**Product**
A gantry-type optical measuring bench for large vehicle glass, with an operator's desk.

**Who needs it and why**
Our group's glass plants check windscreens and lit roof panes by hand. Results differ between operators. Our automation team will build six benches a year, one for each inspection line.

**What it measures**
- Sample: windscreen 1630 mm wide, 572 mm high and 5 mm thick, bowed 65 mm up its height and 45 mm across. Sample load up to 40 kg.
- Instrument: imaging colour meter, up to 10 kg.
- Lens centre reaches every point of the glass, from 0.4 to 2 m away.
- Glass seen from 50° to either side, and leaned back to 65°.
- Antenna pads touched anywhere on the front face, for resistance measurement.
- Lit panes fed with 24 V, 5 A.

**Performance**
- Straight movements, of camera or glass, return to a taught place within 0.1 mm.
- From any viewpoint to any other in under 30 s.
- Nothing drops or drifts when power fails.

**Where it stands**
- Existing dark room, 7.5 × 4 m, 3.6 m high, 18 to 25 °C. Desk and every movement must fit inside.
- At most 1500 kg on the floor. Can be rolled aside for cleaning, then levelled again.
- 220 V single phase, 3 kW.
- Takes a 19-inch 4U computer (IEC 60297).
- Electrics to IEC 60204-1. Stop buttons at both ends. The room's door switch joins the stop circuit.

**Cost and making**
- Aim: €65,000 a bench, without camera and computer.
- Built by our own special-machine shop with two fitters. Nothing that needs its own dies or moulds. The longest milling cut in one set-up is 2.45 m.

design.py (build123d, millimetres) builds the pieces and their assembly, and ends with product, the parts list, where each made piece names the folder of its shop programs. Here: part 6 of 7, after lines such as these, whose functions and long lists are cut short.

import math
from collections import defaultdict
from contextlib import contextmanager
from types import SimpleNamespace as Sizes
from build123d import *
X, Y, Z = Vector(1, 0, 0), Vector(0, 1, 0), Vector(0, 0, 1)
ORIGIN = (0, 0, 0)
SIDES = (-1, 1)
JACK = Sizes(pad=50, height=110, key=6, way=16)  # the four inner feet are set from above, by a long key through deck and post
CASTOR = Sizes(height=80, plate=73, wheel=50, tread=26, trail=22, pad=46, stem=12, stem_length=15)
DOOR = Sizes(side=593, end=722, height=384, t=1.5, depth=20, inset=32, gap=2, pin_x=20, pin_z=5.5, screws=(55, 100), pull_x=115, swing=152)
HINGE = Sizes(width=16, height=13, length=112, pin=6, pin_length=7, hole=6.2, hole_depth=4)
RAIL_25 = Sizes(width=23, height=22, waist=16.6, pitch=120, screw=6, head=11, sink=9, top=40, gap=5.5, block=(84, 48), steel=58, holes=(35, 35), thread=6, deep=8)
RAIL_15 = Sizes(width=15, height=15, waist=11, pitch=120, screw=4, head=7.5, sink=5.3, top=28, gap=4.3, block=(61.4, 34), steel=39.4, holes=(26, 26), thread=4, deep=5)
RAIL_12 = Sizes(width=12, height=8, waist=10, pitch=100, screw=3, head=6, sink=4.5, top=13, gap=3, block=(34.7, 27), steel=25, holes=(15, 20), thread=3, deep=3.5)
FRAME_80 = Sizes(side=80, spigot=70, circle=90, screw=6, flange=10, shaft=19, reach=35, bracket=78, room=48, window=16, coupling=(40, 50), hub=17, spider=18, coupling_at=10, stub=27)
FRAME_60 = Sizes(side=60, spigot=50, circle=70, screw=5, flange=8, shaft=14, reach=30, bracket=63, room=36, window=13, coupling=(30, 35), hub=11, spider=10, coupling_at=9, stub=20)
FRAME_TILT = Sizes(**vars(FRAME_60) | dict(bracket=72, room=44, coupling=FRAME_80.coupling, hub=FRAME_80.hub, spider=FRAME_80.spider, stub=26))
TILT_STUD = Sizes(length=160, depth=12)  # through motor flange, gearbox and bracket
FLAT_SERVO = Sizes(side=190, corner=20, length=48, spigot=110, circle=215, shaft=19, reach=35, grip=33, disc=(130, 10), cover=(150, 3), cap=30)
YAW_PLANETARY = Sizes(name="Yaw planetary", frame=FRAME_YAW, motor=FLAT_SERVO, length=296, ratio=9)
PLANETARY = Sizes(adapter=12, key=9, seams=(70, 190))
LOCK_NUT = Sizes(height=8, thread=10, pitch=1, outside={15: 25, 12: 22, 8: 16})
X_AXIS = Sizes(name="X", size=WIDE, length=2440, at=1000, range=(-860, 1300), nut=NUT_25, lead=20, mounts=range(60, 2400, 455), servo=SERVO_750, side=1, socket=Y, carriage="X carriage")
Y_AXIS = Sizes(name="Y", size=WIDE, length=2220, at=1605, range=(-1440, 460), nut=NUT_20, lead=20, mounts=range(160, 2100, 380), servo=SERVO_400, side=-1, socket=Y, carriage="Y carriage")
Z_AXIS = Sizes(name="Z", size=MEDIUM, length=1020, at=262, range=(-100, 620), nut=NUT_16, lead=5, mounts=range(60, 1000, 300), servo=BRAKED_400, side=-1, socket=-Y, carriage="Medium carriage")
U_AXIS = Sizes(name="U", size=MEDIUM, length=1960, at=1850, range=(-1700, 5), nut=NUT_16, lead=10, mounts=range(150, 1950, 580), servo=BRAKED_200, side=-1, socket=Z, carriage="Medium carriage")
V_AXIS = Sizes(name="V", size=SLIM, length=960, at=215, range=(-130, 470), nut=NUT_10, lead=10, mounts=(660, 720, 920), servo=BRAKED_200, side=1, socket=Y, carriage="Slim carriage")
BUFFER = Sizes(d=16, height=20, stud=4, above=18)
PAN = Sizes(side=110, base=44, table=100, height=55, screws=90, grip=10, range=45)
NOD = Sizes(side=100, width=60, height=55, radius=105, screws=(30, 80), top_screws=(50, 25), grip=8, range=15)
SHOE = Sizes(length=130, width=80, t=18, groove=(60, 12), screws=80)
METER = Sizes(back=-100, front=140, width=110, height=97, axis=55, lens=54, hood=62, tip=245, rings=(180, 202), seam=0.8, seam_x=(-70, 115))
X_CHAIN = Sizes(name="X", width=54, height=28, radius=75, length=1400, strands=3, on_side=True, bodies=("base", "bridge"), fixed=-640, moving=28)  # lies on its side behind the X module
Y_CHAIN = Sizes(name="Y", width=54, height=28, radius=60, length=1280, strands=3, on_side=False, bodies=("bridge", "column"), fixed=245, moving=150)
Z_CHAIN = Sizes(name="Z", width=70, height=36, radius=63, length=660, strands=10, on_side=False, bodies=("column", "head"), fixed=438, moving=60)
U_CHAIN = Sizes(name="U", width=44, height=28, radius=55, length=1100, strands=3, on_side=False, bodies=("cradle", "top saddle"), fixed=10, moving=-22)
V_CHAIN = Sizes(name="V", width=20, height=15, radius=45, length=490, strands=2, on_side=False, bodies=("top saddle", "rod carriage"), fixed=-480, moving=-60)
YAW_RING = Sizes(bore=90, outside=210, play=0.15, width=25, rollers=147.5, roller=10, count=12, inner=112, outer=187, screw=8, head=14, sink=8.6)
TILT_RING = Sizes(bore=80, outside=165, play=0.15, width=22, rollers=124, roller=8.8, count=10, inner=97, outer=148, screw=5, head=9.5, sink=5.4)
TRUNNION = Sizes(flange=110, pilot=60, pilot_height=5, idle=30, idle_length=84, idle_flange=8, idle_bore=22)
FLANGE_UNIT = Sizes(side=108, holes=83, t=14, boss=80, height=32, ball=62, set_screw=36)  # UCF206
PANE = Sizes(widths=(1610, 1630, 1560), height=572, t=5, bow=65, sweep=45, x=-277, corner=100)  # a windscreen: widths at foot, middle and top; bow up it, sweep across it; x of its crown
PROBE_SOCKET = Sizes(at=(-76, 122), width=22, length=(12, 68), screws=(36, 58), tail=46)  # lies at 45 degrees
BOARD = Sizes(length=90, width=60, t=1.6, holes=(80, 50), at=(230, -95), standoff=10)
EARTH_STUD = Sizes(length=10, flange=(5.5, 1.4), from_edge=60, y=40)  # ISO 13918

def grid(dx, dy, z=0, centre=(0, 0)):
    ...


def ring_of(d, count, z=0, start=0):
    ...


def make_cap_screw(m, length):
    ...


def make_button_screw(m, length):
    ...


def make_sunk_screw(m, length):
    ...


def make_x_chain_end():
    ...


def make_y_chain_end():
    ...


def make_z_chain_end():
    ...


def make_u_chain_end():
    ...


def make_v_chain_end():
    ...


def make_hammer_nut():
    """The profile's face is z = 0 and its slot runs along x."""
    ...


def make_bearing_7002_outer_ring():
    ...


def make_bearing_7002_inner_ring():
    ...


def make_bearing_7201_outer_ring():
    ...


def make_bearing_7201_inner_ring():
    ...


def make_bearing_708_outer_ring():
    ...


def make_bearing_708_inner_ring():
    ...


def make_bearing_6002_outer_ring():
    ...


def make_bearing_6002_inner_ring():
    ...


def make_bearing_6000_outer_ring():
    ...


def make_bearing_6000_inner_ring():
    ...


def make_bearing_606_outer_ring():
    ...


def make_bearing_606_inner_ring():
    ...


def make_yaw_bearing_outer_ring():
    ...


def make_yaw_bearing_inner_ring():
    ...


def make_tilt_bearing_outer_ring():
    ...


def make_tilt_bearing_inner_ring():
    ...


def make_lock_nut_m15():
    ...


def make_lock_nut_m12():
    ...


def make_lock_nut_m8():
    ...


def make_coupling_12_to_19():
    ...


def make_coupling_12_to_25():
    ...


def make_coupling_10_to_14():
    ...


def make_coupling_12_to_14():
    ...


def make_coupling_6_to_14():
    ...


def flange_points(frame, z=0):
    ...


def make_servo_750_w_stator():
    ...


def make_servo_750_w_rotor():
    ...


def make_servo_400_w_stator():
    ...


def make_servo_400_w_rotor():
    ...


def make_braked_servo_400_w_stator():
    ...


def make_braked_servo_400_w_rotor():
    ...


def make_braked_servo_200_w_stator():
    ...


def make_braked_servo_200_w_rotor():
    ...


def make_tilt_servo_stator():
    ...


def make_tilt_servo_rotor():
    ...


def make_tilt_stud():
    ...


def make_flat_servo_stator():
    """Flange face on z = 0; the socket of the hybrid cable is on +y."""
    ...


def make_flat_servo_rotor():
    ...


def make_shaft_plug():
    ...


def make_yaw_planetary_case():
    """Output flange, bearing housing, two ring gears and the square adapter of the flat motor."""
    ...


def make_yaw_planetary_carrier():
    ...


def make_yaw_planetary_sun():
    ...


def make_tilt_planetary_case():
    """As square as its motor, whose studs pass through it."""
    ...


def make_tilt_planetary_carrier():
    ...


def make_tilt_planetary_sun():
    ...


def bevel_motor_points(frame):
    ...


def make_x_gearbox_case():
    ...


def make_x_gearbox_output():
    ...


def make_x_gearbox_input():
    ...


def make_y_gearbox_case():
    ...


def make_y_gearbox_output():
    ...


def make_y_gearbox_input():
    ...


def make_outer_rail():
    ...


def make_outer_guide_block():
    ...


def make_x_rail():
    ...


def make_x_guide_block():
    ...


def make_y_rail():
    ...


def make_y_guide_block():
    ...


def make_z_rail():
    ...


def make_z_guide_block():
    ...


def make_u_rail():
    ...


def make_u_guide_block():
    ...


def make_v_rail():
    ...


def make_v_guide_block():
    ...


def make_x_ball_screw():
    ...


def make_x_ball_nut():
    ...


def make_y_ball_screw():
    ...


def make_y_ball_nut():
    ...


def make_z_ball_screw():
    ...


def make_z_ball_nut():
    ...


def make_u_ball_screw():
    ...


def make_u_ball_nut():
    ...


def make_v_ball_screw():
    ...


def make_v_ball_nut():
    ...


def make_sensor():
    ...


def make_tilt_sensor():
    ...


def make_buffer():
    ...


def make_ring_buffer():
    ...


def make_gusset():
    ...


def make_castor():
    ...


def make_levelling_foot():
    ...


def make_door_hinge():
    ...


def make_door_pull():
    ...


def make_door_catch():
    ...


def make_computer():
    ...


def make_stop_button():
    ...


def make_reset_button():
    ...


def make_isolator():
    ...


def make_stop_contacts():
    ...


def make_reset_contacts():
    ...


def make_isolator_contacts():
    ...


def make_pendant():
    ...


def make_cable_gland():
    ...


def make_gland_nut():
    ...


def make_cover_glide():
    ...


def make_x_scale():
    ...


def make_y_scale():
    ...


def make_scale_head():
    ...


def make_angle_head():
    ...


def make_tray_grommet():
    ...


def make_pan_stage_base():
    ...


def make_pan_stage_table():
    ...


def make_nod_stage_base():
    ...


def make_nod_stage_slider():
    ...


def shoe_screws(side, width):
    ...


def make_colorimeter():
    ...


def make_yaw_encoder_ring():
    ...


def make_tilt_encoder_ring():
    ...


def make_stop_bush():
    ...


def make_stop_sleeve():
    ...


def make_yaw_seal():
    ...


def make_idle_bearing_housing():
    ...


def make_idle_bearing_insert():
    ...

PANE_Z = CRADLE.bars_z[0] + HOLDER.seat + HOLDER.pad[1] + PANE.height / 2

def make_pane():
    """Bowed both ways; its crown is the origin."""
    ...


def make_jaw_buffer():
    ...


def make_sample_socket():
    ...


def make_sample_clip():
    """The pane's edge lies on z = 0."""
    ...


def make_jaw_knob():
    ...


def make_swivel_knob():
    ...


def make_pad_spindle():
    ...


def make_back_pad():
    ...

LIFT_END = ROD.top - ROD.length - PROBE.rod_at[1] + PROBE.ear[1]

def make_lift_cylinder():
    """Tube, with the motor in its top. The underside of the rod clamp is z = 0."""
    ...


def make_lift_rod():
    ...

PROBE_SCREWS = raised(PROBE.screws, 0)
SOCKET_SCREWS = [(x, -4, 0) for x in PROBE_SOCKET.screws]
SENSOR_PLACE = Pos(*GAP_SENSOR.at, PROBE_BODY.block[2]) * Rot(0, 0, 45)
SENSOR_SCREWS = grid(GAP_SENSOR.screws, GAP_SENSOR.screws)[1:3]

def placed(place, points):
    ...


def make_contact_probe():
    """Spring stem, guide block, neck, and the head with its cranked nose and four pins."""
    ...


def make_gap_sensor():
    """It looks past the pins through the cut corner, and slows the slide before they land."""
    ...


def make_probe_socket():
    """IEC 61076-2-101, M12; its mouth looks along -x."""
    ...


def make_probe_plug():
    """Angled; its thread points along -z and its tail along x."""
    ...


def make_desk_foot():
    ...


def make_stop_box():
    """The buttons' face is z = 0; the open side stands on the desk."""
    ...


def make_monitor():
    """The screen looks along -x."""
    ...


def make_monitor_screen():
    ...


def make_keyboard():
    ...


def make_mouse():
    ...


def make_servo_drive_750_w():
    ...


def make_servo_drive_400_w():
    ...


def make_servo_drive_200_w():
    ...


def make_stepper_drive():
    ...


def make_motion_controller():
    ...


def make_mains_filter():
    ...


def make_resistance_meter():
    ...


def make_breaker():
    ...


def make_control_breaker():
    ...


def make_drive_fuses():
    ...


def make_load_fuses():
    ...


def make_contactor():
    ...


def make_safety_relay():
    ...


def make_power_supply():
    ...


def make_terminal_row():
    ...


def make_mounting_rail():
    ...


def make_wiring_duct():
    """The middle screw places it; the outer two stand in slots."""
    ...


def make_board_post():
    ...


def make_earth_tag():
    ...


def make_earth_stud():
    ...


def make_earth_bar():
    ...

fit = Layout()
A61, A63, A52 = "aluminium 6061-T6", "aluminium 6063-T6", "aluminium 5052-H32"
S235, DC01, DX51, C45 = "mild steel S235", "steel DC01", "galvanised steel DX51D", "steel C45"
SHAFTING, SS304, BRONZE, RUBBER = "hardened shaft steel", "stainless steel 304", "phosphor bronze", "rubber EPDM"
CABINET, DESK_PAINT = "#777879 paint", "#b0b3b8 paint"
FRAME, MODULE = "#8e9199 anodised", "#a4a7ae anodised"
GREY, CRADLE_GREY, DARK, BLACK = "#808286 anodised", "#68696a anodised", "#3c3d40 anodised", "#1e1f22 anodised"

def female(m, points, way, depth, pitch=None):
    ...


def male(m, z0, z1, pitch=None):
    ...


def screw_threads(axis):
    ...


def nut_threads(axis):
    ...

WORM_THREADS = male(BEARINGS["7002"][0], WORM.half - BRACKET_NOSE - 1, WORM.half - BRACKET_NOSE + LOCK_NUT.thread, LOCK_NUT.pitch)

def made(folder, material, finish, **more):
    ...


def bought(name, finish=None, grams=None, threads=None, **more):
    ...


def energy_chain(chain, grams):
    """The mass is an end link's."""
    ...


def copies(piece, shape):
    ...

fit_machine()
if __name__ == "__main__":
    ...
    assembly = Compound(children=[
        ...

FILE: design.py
        *copies("X chain end", make_x_chain_end()),  # X chain end
        *copies("Y chain end", make_y_chain_end()),  # Y chain end
        *copies("Z chain end", make_z_chain_end()),  # Z chain end
        *copies("U chain end", make_u_chain_end()),  # U chain end
        *copies("V chain end", make_v_chain_end()),  # V chain end
        *copies("Hammer nut", make_hammer_nut()),  # Hammer nut
        *copies("Bearing 7002 outer ring", make_bearing_7002_outer_ring()),  # Bearing 7002 outer ring
        *copies("Bearing 7002 inner ring", make_bearing_7002_inner_ring()),  # Bearing 7002 inner ring
        *copies("Bearing 7201 outer ring", make_bearing_7201_outer_ring()),  # Bearing 7201 outer ring
        *copies("Bearing 7201 inner ring", make_bearing_7201_inner_ring()),  # Bearing 7201 inner ring
        *copies("Bearing 708 outer ring", make_bearing_708_outer_ring()),  # Bearing 708 outer ring
        *copies("Bearing 708 inner ring", make_bearing_708_inner_ring()),  # Bearing 708 inner ring
        *copies("Bearing 6002 outer ring", make_bearing_6002_outer_ring()),  # Bearing 6002 outer ring
        *copies("Bearing 6002 inner ring", make_bearing_6002_inner_ring()),  # Bearing 6002 inner ring
        *copies("Bearing 6000 outer ring", make_bearing_6000_outer_ring()),  # Bearing 6000 outer ring
        *copies("Bearing 6000 inner ring", make_bearing_6000_inner_ring()),  # Bearing 6000 inner ring
        *copies("Bearing 606 outer ring", make_bearing_606_outer_ring()),  # Bearing 606 outer ring
        *copies("Bearing 606 inner ring", make_bearing_606_inner_ring()),  # Bearing 606 inner ring
        *copies("Yaw bearing outer ring", make_yaw_bearing_outer_ring()),  # Yaw bearing outer ring
        *copies("Yaw bearing inner ring", make_yaw_bearing_inner_ring()),  # Yaw bearing inner ring
        *copies("Tilt bearing outer ring", make_tilt_bearing_outer_ring()),  # Tilt bearing outer ring
        *copies("Tilt bearing inner ring", make_tilt_bearing_inner_ring()),  # Tilt bearing inner ring
        *copies("Lock nut M15", make_lock_nut_m15()),  # Lock nut M15
        *copies("Lock nut M12", make_lock_nut_m12()),  # Lock nut M12
        *copies("Lock nut M8", make_lock_nut_m8()),  # Lock nut M8
        *copies("Coupling 12 to 19", make_coupling_12_to_19()),  # Coupling 12 to 19
        *copies("Coupling 12 to 25", make_coupling_12_to_25()),  # Coupling 12 to 25
        *copies("Coupling 10 to 14", make_coupling_10_to_14()),  # Coupling 10 to 14
        *copies("Coupling 12 to 14", make_coupling_12_to_14()),  # Coupling 12 to 14
        *copies("Coupling 6 to 14", make_coupling_6_to_14()),  # Coupling 6 to 14
        *copies("Servo 750 W stator", make_servo_750_w_stator()),  # Servo 750 W stator
        *copies("Servo 750 W rotor", make_servo_750_w_rotor()),  # Servo 750 W rotor
        *copies("Servo 400 W stator", make_servo_400_w_stator()),  # Servo 400 W stator
        *copies("Servo 400 W rotor", make_servo_400_w_rotor()),  # Servo 400 W rotor
        *copies("Braked servo 400 W stator", make_braked_servo_400_w_stator()),  # Braked servo 400 W stator
        *copies("Braked servo 400 W rotor", make_braked_servo_400_w_rotor()),  # Braked servo 400 W rotor
        *copies("Braked servo 200 W stator", make_braked_servo_200_w_stator()),  # Braked servo 200 W stator
        *copies("Braked servo 200 W rotor", make_braked_servo_200_w_rotor()),  # Braked servo 200 W rotor
        *copies("Tilt servo stator", make_tilt_servo_stator()),  # Tilt servo stator
        *copies("Tilt servo rotor", make_tilt_servo_rotor()),  # Tilt servo rotor
        *copies("Tilt stud", make_tilt_stud()),  # Tilt stud
        *copies("Flat servo stator", make_flat_servo_stator()),  # Flat servo stator
        *copies("Flat servo rotor", make_flat_servo_rotor()),  # Flat servo rotor
        *copies("Shaft plug", make_shaft_plug()),  # Shaft plug
        *copies("Yaw planetary case", make_yaw_planetary_case()),  # Yaw planetary case
        *copies("Yaw planetary carrier", make_yaw_planetary_carrier()),  # Yaw planetary carrier
        *copies("Yaw planetary sun", make_yaw_planetary_sun()),  # Yaw planetary sun
        *copies("Tilt planetary case", make_tilt_planetary_case()),  # Tilt planetary case
        *copies("Tilt planetary carrier", make_tilt_planetary_carrier()),  # Tilt planetary carrier
        *copies("Tilt planetary sun", make_tilt_planetary_sun()),  # Tilt planetary sun
        *copies("X gearbox case", make_x_gearbox_case()),  # X gearbox case
        *copies("X gearbox output", make_x_gearbox_output()),  # X gearbox output
        *copies("X gearbox input", make_x_gearbox_input()),  # X gearbox input
        *copies("Y gearbox case", make_y_gearbox_case()),  # Y gearbox case
        *copies("Y gearbox output", make_y_gearbox_output()),  # Y gearbox output
        *copies("Y gearbox input", make_y_gearbox_input()),  # Y gearbox input
        *copies("Outer rail", make_outer_rail()),  # Outer rail
        *copies("Outer guide block", make_outer_guide_block()),  # Outer guide block
        *copies("X rail", make_x_rail()),  # X rail
        *copies("X guide block", make_x_guide_block()),  # X guide block
        *copies("Y rail", make_y_rail()),  # Y rail
        *copies("Y guide block", make_y_guide_block()),  # Y guide block
        *copies("Z rail", make_z_rail()),  # Z rail
        *copies("Z guide block", make_z_guide_block()),  # Z guide block
        *copies("U rail", make_u_rail()),  # U rail
        *copies("U guide block", make_u_guide_block()),  # U guide block
        *copies("V rail", make_v_rail()),  # V rail
        *copies("V guide block", make_v_guide_block()),  # V guide block
        *copies("X ball screw", make_x_ball_screw()),  # X ball screw
        *copies("X ball nut", make_x_ball_nut()),  # X ball nut
        *copies("Y ball screw", make_y_ball_screw()),  # Y ball screw
        *copies("Y ball nut", make_y_ball_nut()),  # Y ball nut
        *copies("Z ball screw", make_z_ball_screw()),  # Z ball screw
        *copies("Z ball nut", make_z_ball_nut()),  # Z ball nut
        *copies("U ball screw", make_u_ball_screw()),  # U ball screw
        *copies("U ball nut", make_u_ball_nut()),  # U ball nut
        *copies("V ball screw", make_v_ball_screw()),  # V ball screw
        *copies("V ball nut", make_v_ball_nut()),  # V ball nut
        *copies("Sensor", make_sensor()),  # Sensor
        *copies("Tilt sensor", make_tilt_sensor()),  # Tilt sensor
        *copies("Buffer", make_buffer()),  # Buffer
        *copies("Ring buffer", make_ring_buffer()),  # Ring buffer
        *copies("Stop bush", make_stop_bush()),  # Stop bush
        *copies("Stop sleeve", make_stop_sleeve()),  # Stop sleeve
        *copies("Gusset", make_gusset()),  # Gusset
        *copies("Castor", make_castor()),  # Castor
        *copies("Levelling foot", make_levelling_foot()),  # Levelling foot
        *copies("Door hinge", make_door_hinge()),  # Door hinge
        *copies("Door pull", make_door_pull()),  # Door pull
        *copies("Door catch", make_door_catch()),  # Door catch
        *copies("Computer", make_computer()),  # Computer
        *copies("Stop button", make_stop_button()),  # Stop button
        *copies("Reset button", make_reset_button()),  # Reset button
        *copies("Isolator", make_isolator()),  # Isolator
        *copies("Stop contacts", make_stop_contacts()),  # Stop contacts
        *copies("Reset contacts", make_reset_contacts()),  # Reset contacts
        *copies("Isolator contacts", make_isolator_contacts()),  # Isolator contacts
        *copies("Pendant", make_pendant()),  # Pendant
        *copies("Cable gland", make_cable_gland()),  # Cable gland
        *copies("Gland nut", make_gland_nut()),  # Gland nut
        *copies("Cover glide", make_cover_glide()),  # Cover glide
        *copies("X scale", make_x_scale()),  # X scale
        *copies("Y scale", make_y_scale()),  # Y scale
        *copies("Scale head", make_scale_head()),  # Scale head
        *copies("Angle head", make_angle_head()),  # Angle head
        *copies("Yaw encoder ring", make_yaw_encoder_ring()),  # Yaw encoder ring
        *copies("Tilt encoder ring", make_tilt_encoder_ring()),  # Tilt encoder ring
        *copies("Tray grommet", make_tray_grommet()),  # Tray grommet
        *copies("Pan stage base", make_pan_stage_base()),  # Pan stage base
        *copies("Pan stage table", make_pan_stage_table()),  # Pan stage table
        *copies("Nod stage base", make_nod_stage_base()),  # Nod stage base
        *copies("Nod stage slider", make_nod_stage_slider()),  # Nod stage slider
        *copies("Colorimeter", make_colorimeter()),  # Colorimeter
        *copies("Yaw seal", make_yaw_seal()),  # Yaw seal
        *copies("Idle bearing housing", make_idle_bearing_housing()),  # Idle bearing housing
        *copies("Idle bearing insert", make_idle_bearing_insert()),  # Idle bearing insert
        *copies("Pane", make_pane()),  # Pane
        *copies("Sample socket", make_sample_socket()),  # Sample socket
        *copies("Sample clip", make_sample_clip()),  # Sample clip
        *copies("Jaw knob", make_jaw_knob()),  # Jaw knob
        *copies("Jaw buffer", make_jaw_buffer()),  # Jaw buffer
        *copies("Swivel knob", make_swivel_knob()),  # Swivel knob
        *copies("Pad spindle", make_pad_spindle()),  # Pad spindle
        *copies("Back pad", make_back_pad()),  # Back pad

        *copies("Lift cylinder", make_lift_cylinder()),  # Lift cylinder
        *copies("Lift rod", make_lift_rod()),  # Lift rod
        *copies("Contact probe", make_contact_probe()),  # Contact probe
        *copies("Gap sensor", make_gap_sensor()),  # Gap sensor
        *copies("Probe socket", make_probe_socket()),  # Probe socket
        *copies("Probe plug", make_probe_plug()),  # Probe plug
        *copies("Desk foot", make_desk_foot()),  # Desk foot
        *copies("Monitor", make_monitor()),  # Monitor
        *copies("Monitor screen", make_monitor_screen()),  # Monitor screen
        *copies("Keyboard", make_keyboard()),  # Keyboard
        *copies("Mouse", make_mouse()),  # Mouse
        *copies("Stop box", make_stop_box()),  # Stop box
        *copies("Servo drive 750 W", make_servo_drive_750_w()),  # Servo drive 750 W
        *copies("Servo drive 400 W", make_servo_drive_400_w()),  # Servo drive 400 W
        *copies("Servo drive 200 W", make_servo_drive_200_w()),  # Servo drive 200 W
        *copies("Stepper drive", make_stepper_drive()),  # Stepper drive
        *copies("Motion controller", make_motion_controller()),  # Motion controller
        *copies("Mains filter", make_mains_filter()),  # Mains filter
        *copies("Resistance meter", make_resistance_meter()),  # Resistance meter
        *copies("Breaker", make_breaker()),  # Breaker
        *copies("Control breaker", make_control_breaker()),  # Control breaker
        *copies("Drive fuses", make_drive_fuses()),  # Drive fuses
        *copies("Load fuses", make_load_fuses()),  # Load fuses
        *copies("Contactor", make_contactor()),  # Contactor
        *copies("Safety relay", make_safety_relay()),  # Safety relay
        *copies("Power supply", make_power_supply()),  # Power supply
        *copies("Terminal row", make_terminal_row()),  # Terminal row
        *copies("Mounting rail", make_mounting_rail()),  # Mounting rail
        *copies("Wiring duct", make_wiring_duct()),  # Wiring duct
        *copies("Board post", make_board_post()),  # Board post
        *copies("Earth tag", make_earth_tag()),  # Earth tag
        *copies("Earth stud", make_earth_stud()),  # Earth stud
        *copies("Earth bar", make_earth_bar()),  # Earth bar
        *copies("Button screw M3x6", make_button_screw(3, 6)),  # Button screw M3x6
        *copies("Button screw M3x10", make_button_screw(3, 10)),  # Button screw M3x10
        *copies("Button screw M4x6", make_button_screw(4, 6)),  # Button screw M4x6
        *copies("Button screw M4x8", make_button_screw(4, 8)),  # Button screw M4x8
        *copies("Button screw M4x10", make_button_screw(4, 10)),  # Button screw M4x10
        *copies("Button screw M4x12", make_button_screw(4, 12)),  # Button screw M4x12
        *copies("Button screw M5x10", make_button_screw(5, 10)),  # Button screw M5x10
        *copies("Button screw M5x12", make_button_screw(5, 12)),  # Button screw M5x12
        *copies("Button screw M5x20", make_button_screw(5, 20)),  # Button screw M5x20
        *copies("Button screw M6x12", make_button_screw(6, 12)),  # Button screw M6x12
        *copies("Button screw M6x14", make_button_screw(6, 14)),  # Button screw M6x14
        *copies("Button screw M6x16", make_button_screw(6, 16)),  # Button screw M6x16
        *copies("Button screw M8x60", make_button_screw(8, 60)),  # Button screw M8x60
        *copies("Cap screw M3x10", make_cap_screw(3, 10)),  # Cap screw M3x10
        *copies("Cap screw M3x12", make_cap_screw(3, 12)),  # Cap screw M3x12
        *copies("Cap screw M3x16", make_cap_screw(3, 16)),  # Cap screw M3x16
        *copies("Cap screw M3x20", make_cap_screw(3, 20)),  # Cap screw M3x20
        *copies("Cap screw M3x25", make_cap_screw(3, 25)),  # Cap screw M3x25
        *copies("Cap screw M4x20", make_cap_screw(4, 20)),  # Cap screw M4x20
        *copies("Cap screw M4x40", make_cap_screw(4, 40)),  # Cap screw M4x40
        *copies("Cap screw M5x12", make_cap_screw(5, 12)),  # Cap screw M5x12
        *copies("Cap screw M5x16", make_cap_screw(5, 16)),  # Cap screw M5x16
        *copies("Cap screw M5x20", make_cap_screw(5, 20)),  # Cap screw M5x20
        *copies("Cap screw M5x25", make_cap_screw(5, 25)),  # Cap screw M5x25
        *copies("Cap screw M5x30", make_cap_screw(5, 30)),  # Cap screw M5x30
        *copies("Cap screw M5x65", make_cap_screw(5, 65)),  # Cap screw M5x65
        *copies("Cap screw M5x80", make_cap_screw(5, 80)),  # Cap screw M5x80
        *copies("Cap screw M6x16", make_cap_screw(6, 16)),  # Cap screw M6x16
        *copies("Cap screw M6x20", make_cap_screw(6, 20)),  # Cap screw M6x20
        *copies("Cap screw M6x22", make_cap_screw(6, 22)),  # Cap screw M6x22
        *copies("Cap screw M6x25", make_cap_screw(6, 25)),  # Cap screw M6x25
        *copies("Cap screw M6x30", make_cap_screw(6, 30)),  # Cap screw M6x30
        *copies("Cap screw M6x50", make_cap_screw(6, 50)),  # Cap screw M6x50
        *copies("Cap screw M6x70", make_cap_screw(6, 70)),  # Cap screw M6x70
        *copies("Cap screw M6x100", make_cap_screw(6, 100)),  # Cap screw M6x100
        *copies("Cap screw M8x30", make_cap_screw(8, 30)),  # Cap screw M8x30
        *copies("Cap screw M8x40", make_cap_screw(8, 40)),  # Cap screw M8x40
        *copies("Cap screw M8x45", make_cap_screw(8, 45)),  # Cap screw M8x45
        *copies("Cap screw M10x35", make_cap_screw(10, 35)),  # Cap screw M10x35
        *copies("Cap screw M10x40", make_cap_screw(10, 40)),  # Cap screw M10x40
        *copies("Cap screw M10x50", make_cap_screw(10, 50)),  # Cap screw M10x50
        *copies("Cap screw M10x55", make_cap_screw(10, 55)),  # Cap screw M10x55
        *copies("Cap screw M12x35", make_cap_screw(12, 35)),  # Cap screw M12x35
        *copies("Sunk screw M4x12", make_sunk_screw(4, 12)),  # Sunk screw M4x12
        *copies("Sunk screw M4x20", make_sunk_screw(4, 20)),  # Sunk screw M4x20
        *copies("Sunk screw M6x16", make_sunk_screw(6, 16)),  # Sunk screw M6x16
        *copies("Sunk screw M6x25", make_sunk_screw(6, 25)),  # Sunk screw M6x25
        *copies("Sunk screw M6x30", make_sunk_screw(6, 30)),  # Sunk screw M6x30
        *copies("Sunk screw M8x20", make_sunk_screw(8, 20)),  # Sunk screw M8x20
        *copies("Sunk screw M8x30", make_sunk_screw(8, 30)),  # Sunk screw M8x30
        *copies("Sunk screw M8x35", make_sunk_screw(8, 35)),  # Sunk screw M8x35
        *copies("Sunk screw M8x60", make_sunk_screw(8, 60)),  # Sunk screw M8x60
        *copies("Sunk screw M8x70", make_sunk_screw(8, 70)),  # Sunk screw M8x70
        *copies("Sunk screw M10x35", make_sunk_screw(10, 35)),  # Sunk screw M10x35
    ])

    product = {
        "name": "Glass optical measurement gantry system",
        "yearly": 6,
        "pieces": {
            "Corner post": made("corner_post", A63, FRAME),
            "Short post": made("short_post", A63, FRAME),
            "Long rail": made("long_rail", A63, FRAME),
            "End rail": made("end_rail", A63, FRAME),
            "Cross beam": made("cross_beam", A63, FRAME),
            "Deck beam": made("deck_beam", A63, FRAME),
            "Floor beam": made("floor_beam", A63, FRAME),
            "Castor plate": made("castor_plate", S235, "zinc steel"),
            "Corner castor plate": made("corner_castor_plate", S235, "zinc steel"),
            "Floor": made("floor", A52, "aluminium"),
            "Yaw bay floor": made("yaw_bay_floor", A52, "aluminium"),
            "Computer rest": made("computer_rest", DX51, "zinc steel"),
            "Side door": made("side_door", DC01, CABINET),
            "End door": made("end_door", DC01, CABINET),
            "Plain panel": made("plain_panel", DC01, CABINET),
            "Stop panel": made("stop_panel", DC01, CABINET),
            "Mains panel": made("mains_panel", DC01, CABINET),
            "Desk panel": made("desk_panel", DC01, CABINET),
            "Control panel": made("control_panel", DC01, CABINET),
            "Deck": made("deck", A61, "#b6b6b6 paint"),
            "Rail stop": made("rail_stop", A61, DARK),
            "X module body": made("x_module_body", A63, MODULE),
            "X module cover": made("x_module_cover", A63, MODULE),
            "Y module body": made("y_module_body", A63, MODULE),
            "Y module cover": made("y_module_cover", A63, MODULE),
            "Z module body": made("z_module_body", A63, DARK),
            "Z module cover": made("z_module_cover", A63, MODULE),
            "U module body": made("u_module_body", A63, MODULE),
            "U module cover": made("u_module_cover", A63, MODULE),
            "V module body": made("v_module_body", A63, MODULE),
            "V module cover": made("v_module_cover", A63, MODULE),
            "Wide idle block": made("wide_idle_block", A61, MODULE),
            "Wide drive block": made("wide_drive_block", A61, MODULE),
            "Medium idle block": made("medium_idle_block", A61, MODULE),
            "Medium drive block": made("medium_drive_block", A61, MODULE),
            "Slim idle block": made("slim_idle_block", A61, MODULE),
            "Slim drive block": made("slim_drive_block", A61, MODULE),
            "Slim stop": made("slim_stop", A61, MODULE),
            "X carriage": made("x_carriage", A61, MODULE),
            "Y carriage": made("y_carriage", A61, MODULE),
            "Medium carriage": made("medium_carriage", A61, MODULE),
            "Slim carriage": made("slim_carriage", A61, MODULE),
            "Large motor bracket": made("large_motor_bracket", A61, MODULE),
            "Motor bracket": made("motor_bracket", A61, MODULE),
            "Slim motor bracket": made("slim_motor_bracket", A61, MODULE),
            "Tilt motor bracket": made("tilt_motor_bracket", A61, MODULE),
            "Switch lug": made("switch_lug", S235, "zinc steel"),
            "Bridge foot": made("bridge_foot", A61, "#4f8a62 anodised"),
            "Foot shim": made("foot_shim", SS304, "stainless steel"),
            "Bridge plate": made("bridge_plate", A61, MODULE),
            "Bridge tray": made("bridge_tray", DC01, CABINET),
            "Bridge inlet tray": made("bridge_inlet_tray", DC01, CABINET),
            "Cradle tray": made("cradle_tray", DC01, "#1e1f22 paint"),
            "Cradle inlet tray": made("cradle_inlet_tray", DC01, "#1e1f22 paint"),
            "Column foot": made("column_foot", A61, MODULE),
            "Column plate": made("column_plate", A61, GREY),
            "Column rib": made("column_rib", A61, DARK),
            "Head plate": made("head_plate", A61, GREY),
            "Head shelf": made("head_shelf", A61, MODULE),
            "Hoop plate": made("hoop_plate", A61, DARK),
            "Chain hanger": made("chain_hanger", A61, MODULE),
            "Chain bracket": made("chain_bracket", A61, DARK),
            "Chain post": made("chain_post", A61, GREY),
            "Chain guide": made("chain_guide", A63, FRAME),
            "Meter shoe": made("meter_shoe", A61, BLACK),
            "Yaw worm": bought("duplex worm and throated bronze wheel, ground and matched, module 1.5, 90:1, ends and holes to drawing", "ground steel", 530, WORM_THREADS),
            "Tilt worm": bought("duplex worm and throated bronze wheel, ground and matched, module 2, 100:1, ends and holes to drawing", "ground steel", 520, WORM_THREADS),
            "Yaw worm wheel": bought("duplex worm and throated bronze wheel, ground and matched, module 1.5, 90:1, ends and holes to drawing", "bronze", 2000),
            "Tilt worm wheel": bought("duplex worm and throated bronze wheel, ground and matched, module 2, 100:1, ends and holes to drawing", "bronze", 5150),
            "Worm cap": made("worm_cap", A61, MODULE),
            "Yaw foot": made("yaw_foot", A61, GREY),
            "Yaw housing": made("yaw_housing", A61, GREY),
            "Yaw bracket": made("yaw_bracket", A61, GREY),
            "Yaw spindle": made("yaw_spindle", C45, "blackened steel"),
            "Yaw table": made("yaw_table", A61, GREY),
            "Yoke plate": made("yoke_plate", A61, CRADLE_GREY),
            "Yoke rib": made("yoke_rib", A61, CRADLE_GREY),
            "Yoke lid": made("yoke_lid", A61, BLACK),
            "Drive upright": made("drive_upright", A61, CRADLE_GREY),
            "Idle upright": made("idle_upright", A61, CRADLE_GREY),
            "Tilt housing": made("tilt_housing", A61, GREY),
            "Tilt disc": made("tilt_disc", A61, GREY),
            "Drive trunnion": made("drive_trunnion", C45, "blackened steel"),
            "Idle trunnion": made("idle_trunnion", C45, "blackened steel"),
            "Cradle post": made("cradle_post", A63, CRADLE_GREY),
            "Cradle front beam": made("cradle_front_beam", A63, CRADLE_GREY),
            "Cradle back beam": made("cradle_back_beam", A63, CRADLE_GREY),
            "Cradle rear bar": made("cradle_rear_bar", A63, CRADLE_GREY),
            "Cradle tie bar": made("cradle_tie_bar", S235, "#68696a paint"),
            "Clamp bar": made("clamp_bar", A63, CRADLE_GREY),
            "Centre bar": made("centre_bar", A63, CRADLE_GREY),
            "Holder bar": made("holder_bar", A63, GREY),
            "Cradle cheek": made("cradle_cheek", A61, CRADLE_GREY),
            "Idle cheek": made("idle_cheek", A61, CRADLE_GREY),
            "Cradle web": made("cradle_web", A52, "#454a42 anodised"),
            "Pane holder": made("pane_holder", DC01, "#55565a paint"),
            "Holder jaw": made("holder_jaw", A61, GREY),
            "Holder pad": made("holder_pad", RUBBER, "black rubber"),
            "Back stop": made("back_stop", A61, DARK),
            "Tie rod": made("tie_rod", SS304, "stainless steel"),
            "Probe rod": made("probe_rod", SHAFTING, "ground steel"),
            "Slide arm": made("slide_arm", A61, CRADLE_GREY),
            "Saddle": made("saddle", A61, DARK),
            "Riser": made("riser", A61, MODULE),
            "Cross slide plate": made("cross_slide_plate", A61, MODULE),
            "Cable anchor": made("cable_anchor", DC01, CABINET),
            "Chain shelf": made("chain_shelf", DC01, CABINET),
            "Rod clamp": made("rod_clamp", A61, GREY),
            "Rod guide": made("rod_guide", BRONZE, "bronze"),
            "Probe holder": made("probe_holder", A61, GREY),
            "Probe dial": made("probe_dial", A61, MODULE),
            "Probe arm": made("probe_arm", A61, DARK),
            "Desk leg": made("desk_leg", S235, DESK_PAINT),
            "Desk top rail": made("desk_top_rail", S235, DESK_PAINT),
            "Desk stretcher": made("desk_stretcher", S235, DESK_PAINT),
            "Desk long rail": made("desk_long_rail", S235, DESK_PAINT),
            "Desk top": made("desk_top", "plywood", "beech"),
            "Backplate": made("backplate", S235, "zinc steel"),
            "Switchgear screen": made("switchgear_screen", "PC V0", "clear"),
            "Screen post": made("screen_post", A61, "aluminium"),
            "Relay board": made("relay_board", "FR4", "green plastic"),
            "Wood screw": bought("WOOD 4x16"),
            "Set screw": bought("ISO4026 M6x6"),
            "Nut M4": bought("ISO10511 M4"),
            "Nut M5": bought("ISO4032 M5"),
            "Nut M10": bought("ISO4035 M10"),
            "Dowel": bought("ISO2338 6x20"),
            "Small dowel": bought("ISO2338 4x12"),
            "Diamond pin": bought("diamond locating pin 6 x 20, hardened, press-fit shank", "ground steel", 3.6, material="hardened steel"),
            "Small diamond pin": bought("diamond locating pin 4 x 12, hardened, press-fit shank", "ground steel", 1, material="hardened steel"),
            "Wheel diamond pin": bought("diamond locating pin 6 x 20, hardened and ground, press-fit shank m6, head 5.97", "ground steel", 3.6, material="hardened steel"),
            "Switch dog": bought("ISO2338 6x50"),
            "Tilt stop pin": bought("hardened and ground dowel pin ISO 8734, 16 m6 x 60", "ground steel", 95, material="hardened steel"),
            "Shim 32": bought("steel shim washer 22 x 32, from a set of 0.1 to 1 thick", "bright steel", 1.6),
            "Shim 22": bought("steel shim washer 16 x 22, from a set of 0.1 to 1 thick", "bright steel", 0.7),
            "Shim 18": bought("steel shim washer 6 x 18, from a set of 0.1 to 1 thick", "bright steel", 0.9),
            "Setting ring": bought("ground steel spacer ring 15 x 19.5, from a set of 1 to 5 thick", "bright steel", 3),
            "Grommet 9": bought("push-in cable grommet for a 9 mm hole", "black rubber", 1, material="rubber"),
            "Grommet 20": bought("push-in cable grommet for a 20 mm hole", "black rubber", 3, material="rubber"),
            "Grommet 30": bought("push-in cable grommet for a 30 mm hole", "black rubber", 5, material="rubber"),
            "Grommet 46": bought("push-in cable grommet for a 46 mm hole", "black rubber", 8, material="rubber"),
            "Grommet 60": bought("push-in cable grommet for a 60 mm hole", "black rubber", 10, material="rubber"),
            "Grommet 90": bought("push-in cable grommet for a 90 mm hole", "black rubber", 15, material="rubber"),
            "X chain end": energy_chain(X_CHAIN, 21),
            "Y chain end": energy_chain(Y_CHAIN, 17),
            "Z chain end": energy_chain(Z_CHAIN, 20),
            "U chain end": energy_chain(U_CHAIN, 15),
            "V chain end": energy_chain(V_CHAIN, 7),
            "Hammer nut": bought("quarter-turn slot nut M6 for an 8 mm groove, head 17.5 long, steel", "zinc steel", 5, female(6, [(0, 0, -2.3)], Z, 7.2)),
            "Bearing 7002 outer ring": bought('angular contact ball bearing 7002, matched pair DB, sealed', "ground steel", 45),
            "Bearing 7002 inner ring": bought('angular contact ball bearing 7002, matched pair DB, sealed', "ground steel", 19),
            "Bearing 7201 outer ring": bought('angular contact ball bearing 7201, matched pair DB, sealed', "ground steel", 53),
            "Bearing 7201 inner ring": bought('angular contact ball bearing 7201, matched pair DB, sealed', "ground steel", 23),
            "Bearing 708 outer ring": bought('angular contact ball bearing 708, matched pair DB, sealed', "ground steel", 17),
            "Bearing 708 inner ring": bought('angular contact ball bearing 708, matched pair DB, sealed', "ground steel", 7),
            "Bearing 6002 outer ring": bought('BEARING 6002'),
            "Bearing 6002 inner ring": bought('BEARING 6002'),
            "Bearing 6000 outer ring": bought('BEARING 6000'),
            "Bearing 6000 inner ring": bought('BEARING 6000'),
            "Bearing 606 outer ring": bought('BEARING 606'),
            "Bearing 606 inner ring": bought('BEARING 606'),
            "Yaw bearing outer ring": bought("bolted crossed roller bearing 90 x 210 x 25, static 76.8 kN", "ground steel", 3000),
            "Yaw bearing inner ring": bought("bolted crossed roller bearing 90 x 210 x 25, static 76.8 kN", "ground steel", 1900, female(YAW_RING.screw, ring_of(YAW_RING.inner, YAW_RING.count, YAW_RING.width), Z, YAW_RING.width)),
            "Tilt bearing outer ring": bought("bolted crossed roller bearing 80 x 165 x 22, static 50.9 kN", "ground steel", 1479),
            "Tilt bearing inner ring": bought("bolted crossed roller bearing 80 x 165 x 22, static 50.9 kN", "ground steel", 1121, female(TILT_RING.screw, ring_of(TILT_RING.inner, TILT_RING.count, TILT_RING.width), Z, TILT_RING.width)),
            "Lock nut M15": bought("precision lock nut M15x1", "blackened steel", 16, female(15, [ORIGIN], -Z, LOCK_NUT.height, LOCK_NUT.pitch)),
            "Lock nut M12": bought("precision lock nut M12x1", "blackened steel", 13, female(12, [ORIGIN], -Z, LOCK_NUT.height, LOCK_NUT.pitch)),
            "Lock nut M8": bought("precision lock nut M8x1", "blackened steel", 7, female(8, [ORIGIN], -Z, LOCK_NUT.height, LOCK_NUT.pitch)),
            "Coupling 12 to 19": bought("jaw coupling with clamp hubs 40 x 50, bores 12 and 19, 17 N m", "aluminium", 125),
            "Coupling 12 to 25": bought("jaw coupling with clamp hubs 45 x 55, bores 12 and 25, 21 N m", "aluminium", 170),
            "Coupling 10 to 14": bought("jaw coupling with clamp hubs 30 x 35, bores 10 and 14, 6.3 N m", "aluminium", 48),
            "Coupling 12 to 14": bought("jaw coupling with clamp hubs 40 x 50, bores 12 and 14, 17 N m", "aluminium", 130),
            "Coupling 6 to 14": bought("jaw coupling with clamp hubs 30 x 35, bores 6 and 14, 6.3 N m", "aluminium", 50),
            "Servo 750 W stator": bought("AC servo motor 220 V 750 W, 2.4 N m, 80 flange, 17-bit absolute encoder", "#c4c8cc paint", 2000),
            "Servo 750 W rotor": bought("AC servo motor 220 V 750 W, 2.4 N m, 80 flange, 17-bit absolute encoder", "bright steel", 700),
            "Servo 400 W stator": bought("AC servo motor 220 V 400 W, 1.27 N m, 60 flange, 17-bit absolute encoder", "#c4c8cc paint", 950),
            "Servo 400 W rotor": bought("AC servo motor 220 V 400 W, 1.27 N m, 60 flange, 17-bit absolute encoder", "bright steel", 350),
            "Braked servo 400 W stator": bought("AC servo motor 220 V 400 W, 1.27 N m, 60 flange, 24 V spring brake, 17-bit absolute encoder", "#c4c8cc paint", 1400),
            "Braked servo 400 W rotor": bought("AC servo motor 220 V 400 W, 1.27 N m, 60 flange, 24 V spring brake, 17-bit absolute encoder", "bright steel", 380),
            "Braked servo 200 W stator": bought("AC servo motor 220 V 200 W, 0.64 N m, 60 flange, 24 V spring brake, 17-bit absolute encoder", "#c4c8cc paint", 1000),
            "Braked servo 200 W rotor": bought("AC servo motor 220 V 200 W, 0.64 N m, 60 flange, 24 V spring brake, 17-bit absolute encoder", "bright steel", 300),
            "Tilt servo stator": bought("short AC servo motor 220 V 400 W, 1.27 N m, 60 flange, 24 V spring brake, 17-bit absolute encoder", "#c4c8cc paint", 1350),
            "Tilt servo rotor": bought("short AC servo motor 220 V 400 W, 1.27 N m, 60 flange, 24 V spring brake, 17-bit absolute encoder", "bright steel", 350),
            "Tilt stud": bought("stud bolt DIN 976 M5 x 160, grade 8.8", "zinc steel", 20, male(FRAME_TILT.screw, 0, TILT_STUD.length)),
            "Flat servo stator": bought("flat disc-rotor AC servo motor 220 V 750 W, 2.4 N m, 190 flange, 17-bit absolute encoder", "#a4a7ae paint", 3800),
            "Flat servo rotor": bought("flat disc-rotor AC servo motor 220 V 750 W, 2.4 N m, 190 flange, 17-bit absolute encoder", "bright steel", 1100),
            "Shaft plug": bought("rubber end plug 30 for a motor's rear bore", "black rubber", 7, material="rubber"),
            "Yaw planetary case": bought("two-stage planetary gearbox size 130, 9:1, square output flange, clamp hub input, 190 motor adapter", "#9a9da3 paint", 9500, female(8, flange_points(FLAT_SERVO, YAW_PLANETARY.length), Z, PLANETARY.adapter)),
            "Yaw planetary carrier": bought("two-stage planetary gearbox size 130, 9:1, square output flange, clamp hub input, 190 motor adapter", "bright steel", 300),
            "Yaw planetary sun": bought("two-stage planetary gearbox size 130, 9:1, square output flange, clamp hub input, 190 motor adapter", "bright steel", 1200),
            "Tilt planetary case": bought("planetary gearbox size 60, 7:1, square case with through holes, clamp hub input", "#c4c8cc paint", 900),
            "Tilt planetary carrier": bought("planetary gearbox size 60, 7:1, square case with through holes, clamp hub input", "bright steel", 68),
            "Tilt planetary sun": bought("planetary gearbox size 60, 7:1, square case with through holes, clamp hub input", "bright steel", 150),
            "X gearbox case": bought("right-angle spiral bevel gearbox 1:1, size 90, clamp hub input for a 80 flange", "aluminium", 2100, female(FRAME_80.screw, bevel_motor_points(FRAME_80), Y, 14)),
            "X gearbox output": bought("right-angle spiral bevel gearbox 1:1, size 90, clamp hub input for a 80 flange", "bright steel", 450),
            "X gearbox input": bought("right-angle spiral bevel gearbox 1:1, size 90, clamp hub input for a 80 flange", "bright steel", 250),
            "Y gearbox case": bought("right-angle spiral bevel gearbox 1:1, size 90, clamp hub input for a 60 flange", "aluminium", 2100, female(FRAME_60.screw, bevel_motor_points(FRAME_60), Y, 14)),
            "Y gearbox output": bought("right-angle spiral bevel gearbox 1:1, size 90, clamp hub input for a 60 flange", "bright steel", 450),
            "Y gearbox input": bought("right-angle spiral bevel gearbox 1:1, size 90, clamp hub input for a 60 flange", "bright steel", 250),
            "Outer rail": bought("profile rail and carriage 25, standard, 2570 long", "#b8860b paint", 8230),  # ground steel under a yellow cover strip
            "Outer guide block": bought("profile rail and carriage 25, standard, 2570 long", "#2f6b45 paint", 510, female(RAIL_25.thread, grid(*RAIL_25.holes, RAIL_25.top), Z, RAIL_25.deep)),  # ground steel with green end caps
            "X rail": bought("profile rail and carriage 15, standard, 2430 long", "ground steel", 3520),
            "X guide block": bought("profile rail and carriage 15, standard, 2430 long", "ground steel", 180, female(RAIL_15.thread, grid(*RAIL_15.holes, RAIL_15.top), Z, RAIL_15.deep)),
            "Y rail": bought("profile rail and carriage 15, standard, 2210 long", "ground steel", 3200),
            "Y guide block": bought("profile rail and carriage 15, standard, 2210 long", "ground steel", 180, female(RAIL_15.thread, grid(*RAIL_15.holes, RAIL_15.top), Z, RAIL_15.deep)),
            "Z rail": bought("profile rail and carriage 15, standard, 1010 long", "ground steel", 1460),
            "Z guide block": bought("profile rail and carriage 15, standard, 1010 long", "ground steel", 180, female(RAIL_15.thread, grid(*RAIL_15.holes, RAIL_15.top), Z, RAIL_15.deep)),
            "U rail": bought("profile rail and carriage 15, standard, 1950 long", "ground steel", 2830),
            "U guide block": bought("profile rail and carriage 15, standard, 1950 long", "ground steel", 180, female(RAIL_15.thread, grid(*RAIL_15.holes, RAIL_15.top), Z, RAIL_15.deep)),
            "V rail": bought("profile rail and carriage 12, standard, 950 long", "ground steel", 620),
            "V guide block": bought("profile rail and carriage 12, standard, 950 long", "ground steel", 34, female(RAIL_12.thread, grid(*RAIL_12.holes, RAIL_12.top), Z, RAIL_12.deep)),
            "X ball screw": bought("ball screw and nut 25 x 20, thread 2434 long, C5", "bright steel", 8860, screw_threads(X_AXIS)),
            "X ball nut": bought("ball screw and nut 25 x 20, thread 2434 long, C5", "grey steel", 620, nut_threads(X_AXIS)),
            "Y ball screw": bought("ball screw and nut 20 x 20, thread 2214 long, C5", "bright steel", 5150, screw_threads(Y_AXIS)),
            "Y ball nut": bought("ball screw and nut 20 x 20, thread 2214 long, C5", "grey steel", 380, nut_threads(Y_AXIS)),
            "Z ball screw": bought("ball screw and nut 16 x 5, thread 1014 long, C5", "bright steel", 1500, screw_threads(Z_AXIS)),
            "Z ball nut": bought("ball screw and nut 16 x 5, thread 1014 long, C5", "grey steel", 200, nut_threads(Z_AXIS)),
            "U ball screw": bought("ball screw and nut 16 x 10, thread 1954 long, C5", "bright steel", 2850, screw_threads(U_AXIS)),
            "U ball nut": bought("ball screw and nut 16 x 10, thread 1954 long, C5", "grey steel", 200, nut_threads(U_AXIS)),
            "V ball screw": bought("ball screw and nut 10 x 10, thread 954 long, C5", "bright steel", 570, screw_threads(V_AXIS)),
            "V ball nut": bought("ball screw and nut 10 x 10, thread 954 long, C5", "grey steel", 55, nut_threads(V_AXIS)),
            "Sensor": bought("inductive proximity sensor, flat, senses 4 mm at its narrow side, 10-30 V, three wires", "black plastic", 12),
            "Tilt sensor": bought("inductive proximity sensor, flat, senses any metal 6 mm before its face, 10-30 V, three wires", "black plastic", 12),
            "Buffer": bought("urethane buffer 16 x 20 with M4 stud", "black rubber", 7, male(BUFFER.stud, 0, -8)),
            "Ring buffer": bought("urethane ring buffer 22 x 14 x 20", "black rubber", 5, material="rubber"),
            "Stop bush": bought("steel stop bush 10 x 24 x 38 with a bonded urethane sleeve", "zinc steel", 51),
            "Stop sleeve": bought("steel stop bush 10 x 24 x 38 with a bonded urethane sleeve", "black rubber", 9, material="rubber"),
            "Gusset": bought("die-cast angle bracket for profile 40, slot 8", "aluminium", 45),
            "Castor": bought("levelling castor 50 mm, M12 stem, 280 kg, pad lowered", "#d8d8d2 paint", 750, male(CASTOR.stem, 0, CASTOR.stem_length)),
            "Levelling foot": bought("swivel levelling foot 50, M12 x 90 stem with a hexagon socket and locking patch, 800 kg", "zinc steel", 190, male(CASTOR.stem, 20, JACK.height)),
            "Door hinge": bought("concealed pin hinge for cabinet doors, 6 mm pin", "zinc steel", 70, female(4, [(0, -down, DOOR.t) for down in DOOR.screws], -Z, HINGE.height)),
            "Door pull": bought("snap-in flush pull 50 x 108 with a finger lip", "black plastic", 22, material="ABS"),
            "Door catch": bought("double magnetic door catch with floating poles, 25 N each", "black plastic", 70),
            "Computer": bought("industrial computer, 19 inch 4U, 220 V 300 W", "#b4b6b8 paint", 13000),
            "Stop button": bought("emergency stop button 22 mm, 40 mm head, twist release, 2 NC, with guard collar", "#a8281e plastic", 45, male(22, 0, 14, pitch=1.5)),
            "Reset button": bought("lit push button 22 mm, 1 NO, 24 V", "#8a9a22 plastic", 25, male(22, 0, 14, pitch=1.5)),
            "Isolator": bought("main switch 32 A, 2-pole, plate 64 x 64, 22 mm centre fixing", "#c8961e plastic", 60, male(22, 0, 14, pitch=1.5)),
            "Stop contacts": bought("emergency stop button 22 mm, 40 mm head, twist release, 2 NC, with guard collar", "black plastic", 40, female(22, [(0, 0, DOOR.t)], -Z, 14, pitch=1.5)),
            "Reset contacts": bought("lit push button 22 mm, 1 NO, 24 V", "black plastic", 30, female(22, [(0, 0, DOOR.t)], -Z, 14, pitch=1.5)),
            "Isolator contacts": bought("main switch 32 A, 2-pole, plate 64 x 64, 22 mm centre fixing", "black plastic", 140, female(22, [(0, 0, DOOR.t)], -Z, 14, pitch=1.5)),
            "Pendant": bought("hand pendant 24 V with emergency stop, three-position enabling switch, jog keys and magnet", "#c8961e plastic", 350),
            "Cable gland": bought("cable gland M20 x 1.5, 6 to 12 mm", "black plastic", 10, male(20, 0, 10, pitch=1.5)),
            "Gland nut": bought("lock nut M20 x 1.5 for a cable gland", "black plastic", 3, female(20, [(0, 0, DOOR.t)], -Z, 6, pitch=1.5)),
            "Cover glide": bought("self-adhesive PTFE glide 19 x 3", "light grey plastic", 2),
            "X scale": bought("magnetic scale tape, self-adhesive, 2430 long", "dark grey plastic", 150),
            "Y scale": bought("magnetic scale tape, self-adhesive, 2210 long", "dark grey plastic", 135),
            "Scale head": bought("magnetic linear encoder head, 1 micron, 5 V", "black plastic", 20),
            "Angle head": bought("magnetic ring encoder head, side reading, 1 micron, 5 V", "black plastic", 20),
            "Yaw encoder ring": bought("magnetic scale ring 60 x 80 x 10", "grey steel", 150),
            "Tilt encoder ring": bought("magnetic scale ring 170 x 10 on an aluminium hub, bore 80", "grey steel", 520),
            "Tray grommet": bought("push-in cable grommet for a 60 x 80 mm opening", "black rubber", 4, material="rubber"),
            "Pan stage base": bought("motorised worm rotary stage 100 mm, 180:1, NEMA 17 stepper 24 V with encoder, home and two limit switches, 5 N m", "aluminium", 1150),
            "Pan stage table": bought("motorised worm rotary stage 100 mm, 180:1, NEMA 17 stepper 24 V with encoder, home and two limit switches, 5 N m", "black paint", 450, female(5, grid(*NOD.screws, PAN.height), Z, 10)),
            "Nod stage base": bought("motorised worm goniometer stage 100 mm, 15 degrees each way, NEMA 11 stepper 24 V with encoder, home and two limit switches, 5 N m", "aluminium", 650),
            "Nod stage slider": bought("motorised worm goniometer stage 100 mm, 15 degrees each way, NEMA 11 stepper 24 V with encoder, home and two limit switches, 5 N m", "black paint", 450, female(6, grid(*NOD.top_screws, NOD.height), Z, 12)),
            "Colorimeter": bought("imaging luminance and colour meter with lens, 24 V 80 W, Ethernet", "#5a4034 paint", 3200, [t for side in SIDES for t in female(5, shoe_screws(side, SHOE.groove[0]), Y * side, 12)]),
            "Yaw seal": bought("radial shaft seal 60 x 80 x 8, NBR", "black rubber", 25, material="rubber NBR"),
            "Idle bearing housing": bought("flange bearing unit UCF206, self-aligning, sealed", "dark grey paint", 780),
            "Idle bearing insert": bought("flange bearing unit UCF206, self-aligning, sealed", "ground steel", 320, female(6, [(TRUNNION.idle / 2 + 5, 0, FLANGE_UNIT.set_screw)], X, 5)),
            "Pane": bought("laminated windscreen 1630 x 572 x 5, bowed both ways, bus bars at its side edges and antenna pads on its face, the sample", "clear", 12400, material="glass", prop=True),
            "Sample socket": bought("junction box with two 4 mm sockets, 24 V 10 A", "black plastic", 40),
            "Sample clip": bought("insulated spring contact clip for a pane's bus bar, 10 A", "black plastic", 15),
            "Jaw knob": bought("star knob 20 with M5 x 12 stud", "grey plastic", 8, male(5, 0, -12)),
            "Jaw buffer": bought("push-in domed rubber bumper 12 x 10 for a 6.5 mm hole", "black rubber", 1.5, material="rubber"),
            "Swivel knob": bought("aluminium star knob 32 with M8 x 30 stud", "aluminium", 35, male(8, 0, -30)),
            "Pad spindle": bought("rubber thrust pad 50 on an M10 x 105 spindle", "zinc steel", 60, male(10, -12, -117)),
            "Back pad": bought("rubber thrust pad 50 on an M10 x 105 spindle", "black rubber", 22, material="rubber"),
            "Lift cylinder": bought("electric cylinder 25 x 672, stroke 572, 60 N, 24 V 1 A stepper motor with encoder and limit switches, self-locking lead screw", "#1e1f22 anodised", 565),
            "Lift rod": bought("electric cylinder 25 x 672, stroke 572, 60 N, 24 V 1 A stepper motor with encoder and limit switches, self-locking lead screw", "stainless steel", 415, female(6, [(0, 0, LIFT_END)], -Z, 16)),
            "Contact probe": bought("four-wire contact probe head with sprung pins of 10 mm stroke and a touch switch", "#55565a anodised", 600, female(4, PROBE_SCREWS, -Z, 10) + female(3, placed(SENSOR_PLACE, SENSOR_SCREWS), Z, 10)),
            "Gap sensor": bought("laser distance sensor for glass, 24 V 1 W, range 100 to 300 mm", "#b9bcc2 paint", 90),
            "Probe socket": bought("surface-mounted junction box with an M12 socket, 8 poles", "#bfd6c8 plastic", 35, female(4, SOCKET_SCREWS, -Z, 10) + female(12, [(PROBE_SOCKET.length[0], 0, PROBE_SOCKET.width / 2)], -X, 12, 1)),
            "Probe plug": bought("angled M12 plug with coupling screw, 8 poles", "black plastic", 20, male(12, 0, -10, 1)),
            "Desk foot": bought("push-in foot for 50 x 25 x 1.5 tube", "black rubber", 12, material="rubber"),
            "Monitor": bought("22 inch monitor on its stand, 220 V 25 W", "black plastic", 2600),
            "Monitor screen": bought("22 inch monitor on its stand, 220 V 25 W", "#8c9096 plastic", 700),
            "Keyboard": bought("USB keyboard", "black plastic", 700),
            "Mouse": bought("USB mouse", "#b8b8b4 plastic", 90),
            "Stop box": bought("steel push-button box 150 x 80 x 55, two 22 mm holes, sealed cable entry, fixing ears", "#c8961e paint", 440),
            "Servo drive 750 W": bought("AC servo drive 220 V 750 W, 5.5 A, 17 A peak, EtherCAT, safe torque off", "dark grey plastic", 1300),
            "Servo drive 400 W": bought("AC servo drive 220 V 400 W, 2.8 A, 10 A peak, EtherCAT, safe torque off, brake output", "dark grey plastic", 900),
            "Servo drive 200 W": bought("AC servo drive 220 V 200 W, 1.6 A, 5.8 A peak, EtherCAT, safe torque off, brake output", "dark grey plastic", 800),
            "Stepper drive": bought("closed-loop stepper drive 24 V 2.2 A, EtherCAT, home and limit inputs", "dark grey plastic", 230),
            "Motion controller": bought("EtherCAT motion controller, 12 axes, 32 inputs, 16 outputs, 24 V", "dark grey plastic", 700),
            "Mains filter": bought("mains filter 250 V 20 A, finger-safe terminals", "dark grey plastic", 450),
            "Resistance meter": bought("four-wire resistance meter module, 24 V, Ethernet", "dark grey plastic", 1800),
            "Breaker": bought("residual-current circuit breaker with overcurrent fuse function 230 V C20 30 mA, finger-safe, DIN rail", "light grey plastic", 200, material="PA6"),
            "Control breaker": bought("circuit breaker 230 V C6, finger-safe, DIN rail", "light grey plastic", 120, material="PA6"),
            "Drive fuses": bought("row of 8 fuse terminals 230 V, 2 x 10 A and 6 x 6 A, finger-safe, DIN rail", "light grey plastic", 200, material="PA6"),
            "Load fuses": bought("electronic fuse module 24 V, four channels of 1 to 6 A, DIN rail", "light grey plastic", 120, material="PA6"),
            "Contactor": bought("contactor 25 A, 24 V coil, finger-safe, DIN rail", "light grey plastic", 380, material="PA6"),
            "Safety relay": bought("safety relay, two channels, manual reset, 24 V, DIN rail", "light grey plastic", 190, material="PA6"),
            "Power supply": bought("power supply 220 V to 24 V 10 A, finger-safe, DIN rail", "light grey plastic", 1000, material="PA6"),
            "Terminal row": bought("row of 40 spring terminals 4 mm2, finger-safe, DIN rail", "light grey plastic", 420, material="PA6"),
            "Mounting rail": bought("top hat rail EN 60715, 35 x 7.5, 700 long", "zinc steel", 230),
            "Wiring duct": bought("slotted wiring duct 30 x 30, 1160 long", "grey plastic", 300),
            "Board post": bought("hexagon standoff M3 x 10, male and female", "brass", 2, male(3, 0, -6) + female(3, [(0, 0, BOARD.standoff)], Z, 7)),
            "Earth tag": bought("ring terminal M4, 4 mm2", "brass", 2),
            "Earth stud": bought("welding stud M4 x 10, copper-flashed steel", "copper plated steel", 1, male(4, 2, EARTH_STUD.length), material=S235),
            "Earth bar": bought("brass earth terminal bar, 24 ways", "brass", 100),
            "Button screw M3x6": bought("ISO7380 M3x6"),
            "Button screw M3x10": bought("ISO7380 M3x10"),
            "Button screw M4x6": bought("ISO7380 M4x6"),
            "Button screw M4x8": bought("ISO7380 M4x8"),
            "Button screw M4x10": bought("ISO7380 M4x10"),
            "Button screw M4x12": bought("ISO7380 M4x12"),
            "Button screw M5x10": bought("ISO7380 M5x10"),
            "Button screw M5x12": bought("ISO7380 M5x12"),
            "Button screw M5x20": bought("ISO7380 M5x20"),
            "Button screw M6x12": bought("ISO7380 M6x12"),
            "Button screw M6x14": bought("ISO7380 M6x14"),
            "Button screw M6x16": bought("ISO7380 M6x16"),
            "Button screw M8x60": bought("ISO7380 M8x60"),
            "Cap screw M3x10": bought("ISO4762 M3x10"),
            "Cap screw M3x12": bought("ISO4762 M3x12"),
            "Cap screw M3x16": bought("ISO4762 M3x16"),

            "Cap screw M3x20": bought("ISO4762 M3x20"),
            "Cap screw M3x25": bought("ISO4762 M3x25"),
            "Cap screw M4x20": bought("ISO4762 M4x20"),
            "Cap screw M4x40": bought("ISO4762 M4x40"),
            "Cap screw M5x12": bought("ISO4762 M5x12"),
            "Cap screw M5x16": bought("ISO4762 M5x16"),
            "Cap screw M5x20": bought("ISO4762 M5x20"),
            "Cap screw M5x25": bought("ISO4762 M5x25"),
            "Cap screw M5x30": bought("ISO4762 M5x30"),
            "Cap screw M5x65": bought("ISO4762 M5x65"),
            "Cap screw M5x80": bought("ISO4762 M5x80"),
            "Cap screw M6x16": bought("ISO4762 M6x16"),
            "Cap screw M6x20": bought("ISO4762 M6x20"),
            "Cap screw M6x22": bought("ISO4762 M6x22"),
            "Cap screw M6x25": bought("ISO4762 M6x25"),
            "Cap screw M6x30": bought("ISO4762 M6x30"),
            "Cap screw M6x50": bought("ISO4762 M6x50"),
            "Cap screw M6x70": bought("ISO4762 M6x70"),
            "Cap screw M6x100": bought("ISO4762 M6x100"),
            "Cap screw M8x30": bought("ISO4762 M8x30"),
            "Cap screw M8x40": bought("ISO4762 M8x40"),
            "Cap screw M8x45": bought("ISO4762 M8x45"),
            "Cap screw M10x35": bought("ISO4762 M10x35"),
            "Cap screw M10x40": bought("ISO4762 M10x40"),
            "Cap screw M10x50": bought("ISO4762 M10x50"),
            "Cap screw M10x55": bought("ISO4762 M10x55"),
            "Cap screw M12x35": bought("ISO4762 M12x35"),
            "Sunk screw M4x12": bought("ISO10642 M4x12"),
            "Sunk screw M4x20": bought("ISO10642 M4x20"),
            "Sunk screw M6x16": bought("ISO10642 M6x16"),
            "Sunk screw M6x25": bought("ISO10642 M6x25"),
            "Sunk screw M6x30": bought("ISO10642 M6x30"),
            "Sunk screw M8x20": bought("ISO10642 M8x20"),
            "Sunk screw M8x30": bought("ISO10642 M8x30"),
            "Sunk screw M8x35": bought("ISO10642 M8x35"),
            "Sunk screw M8x60": bought("ISO10642 M8x60"),
            "Sunk screw M8x70": bought("ISO10642 M8x70"),
            "Sunk screw M10x35": bought("ISO10642 M10x35"),
        },
        "bodies": dict(fit.bodies),
        "joins": fit.joins,
        "joints": fit.joints,  # each range is the axis's own; the controller keeps the head out of the cradle's sweep and the probe off the pane
        "stops": fit.stops,
        "couples": fit.couples,
        "drives": fit.drives,
        "tools": [{"on": "Colorimeter-1", "at": list((fit.frames["meter"] * Pos(0, 0, METER.axis)).position), "payload_kg": 10},
                  {"on": "Pane-1", "at": list((fit.frames["cradle"] * Pos(PANE.x + (PANE.bow + PANE.sweep) / 3, 0, PANE_Z)).position), "payload_kg": 40}],
        "carries": [{"on": [f"Pane holder-{k}" for k in (1, 2, 3)], "newtons": 400}, {"on": ["Meter shoe-1"], "newtons": 100}],
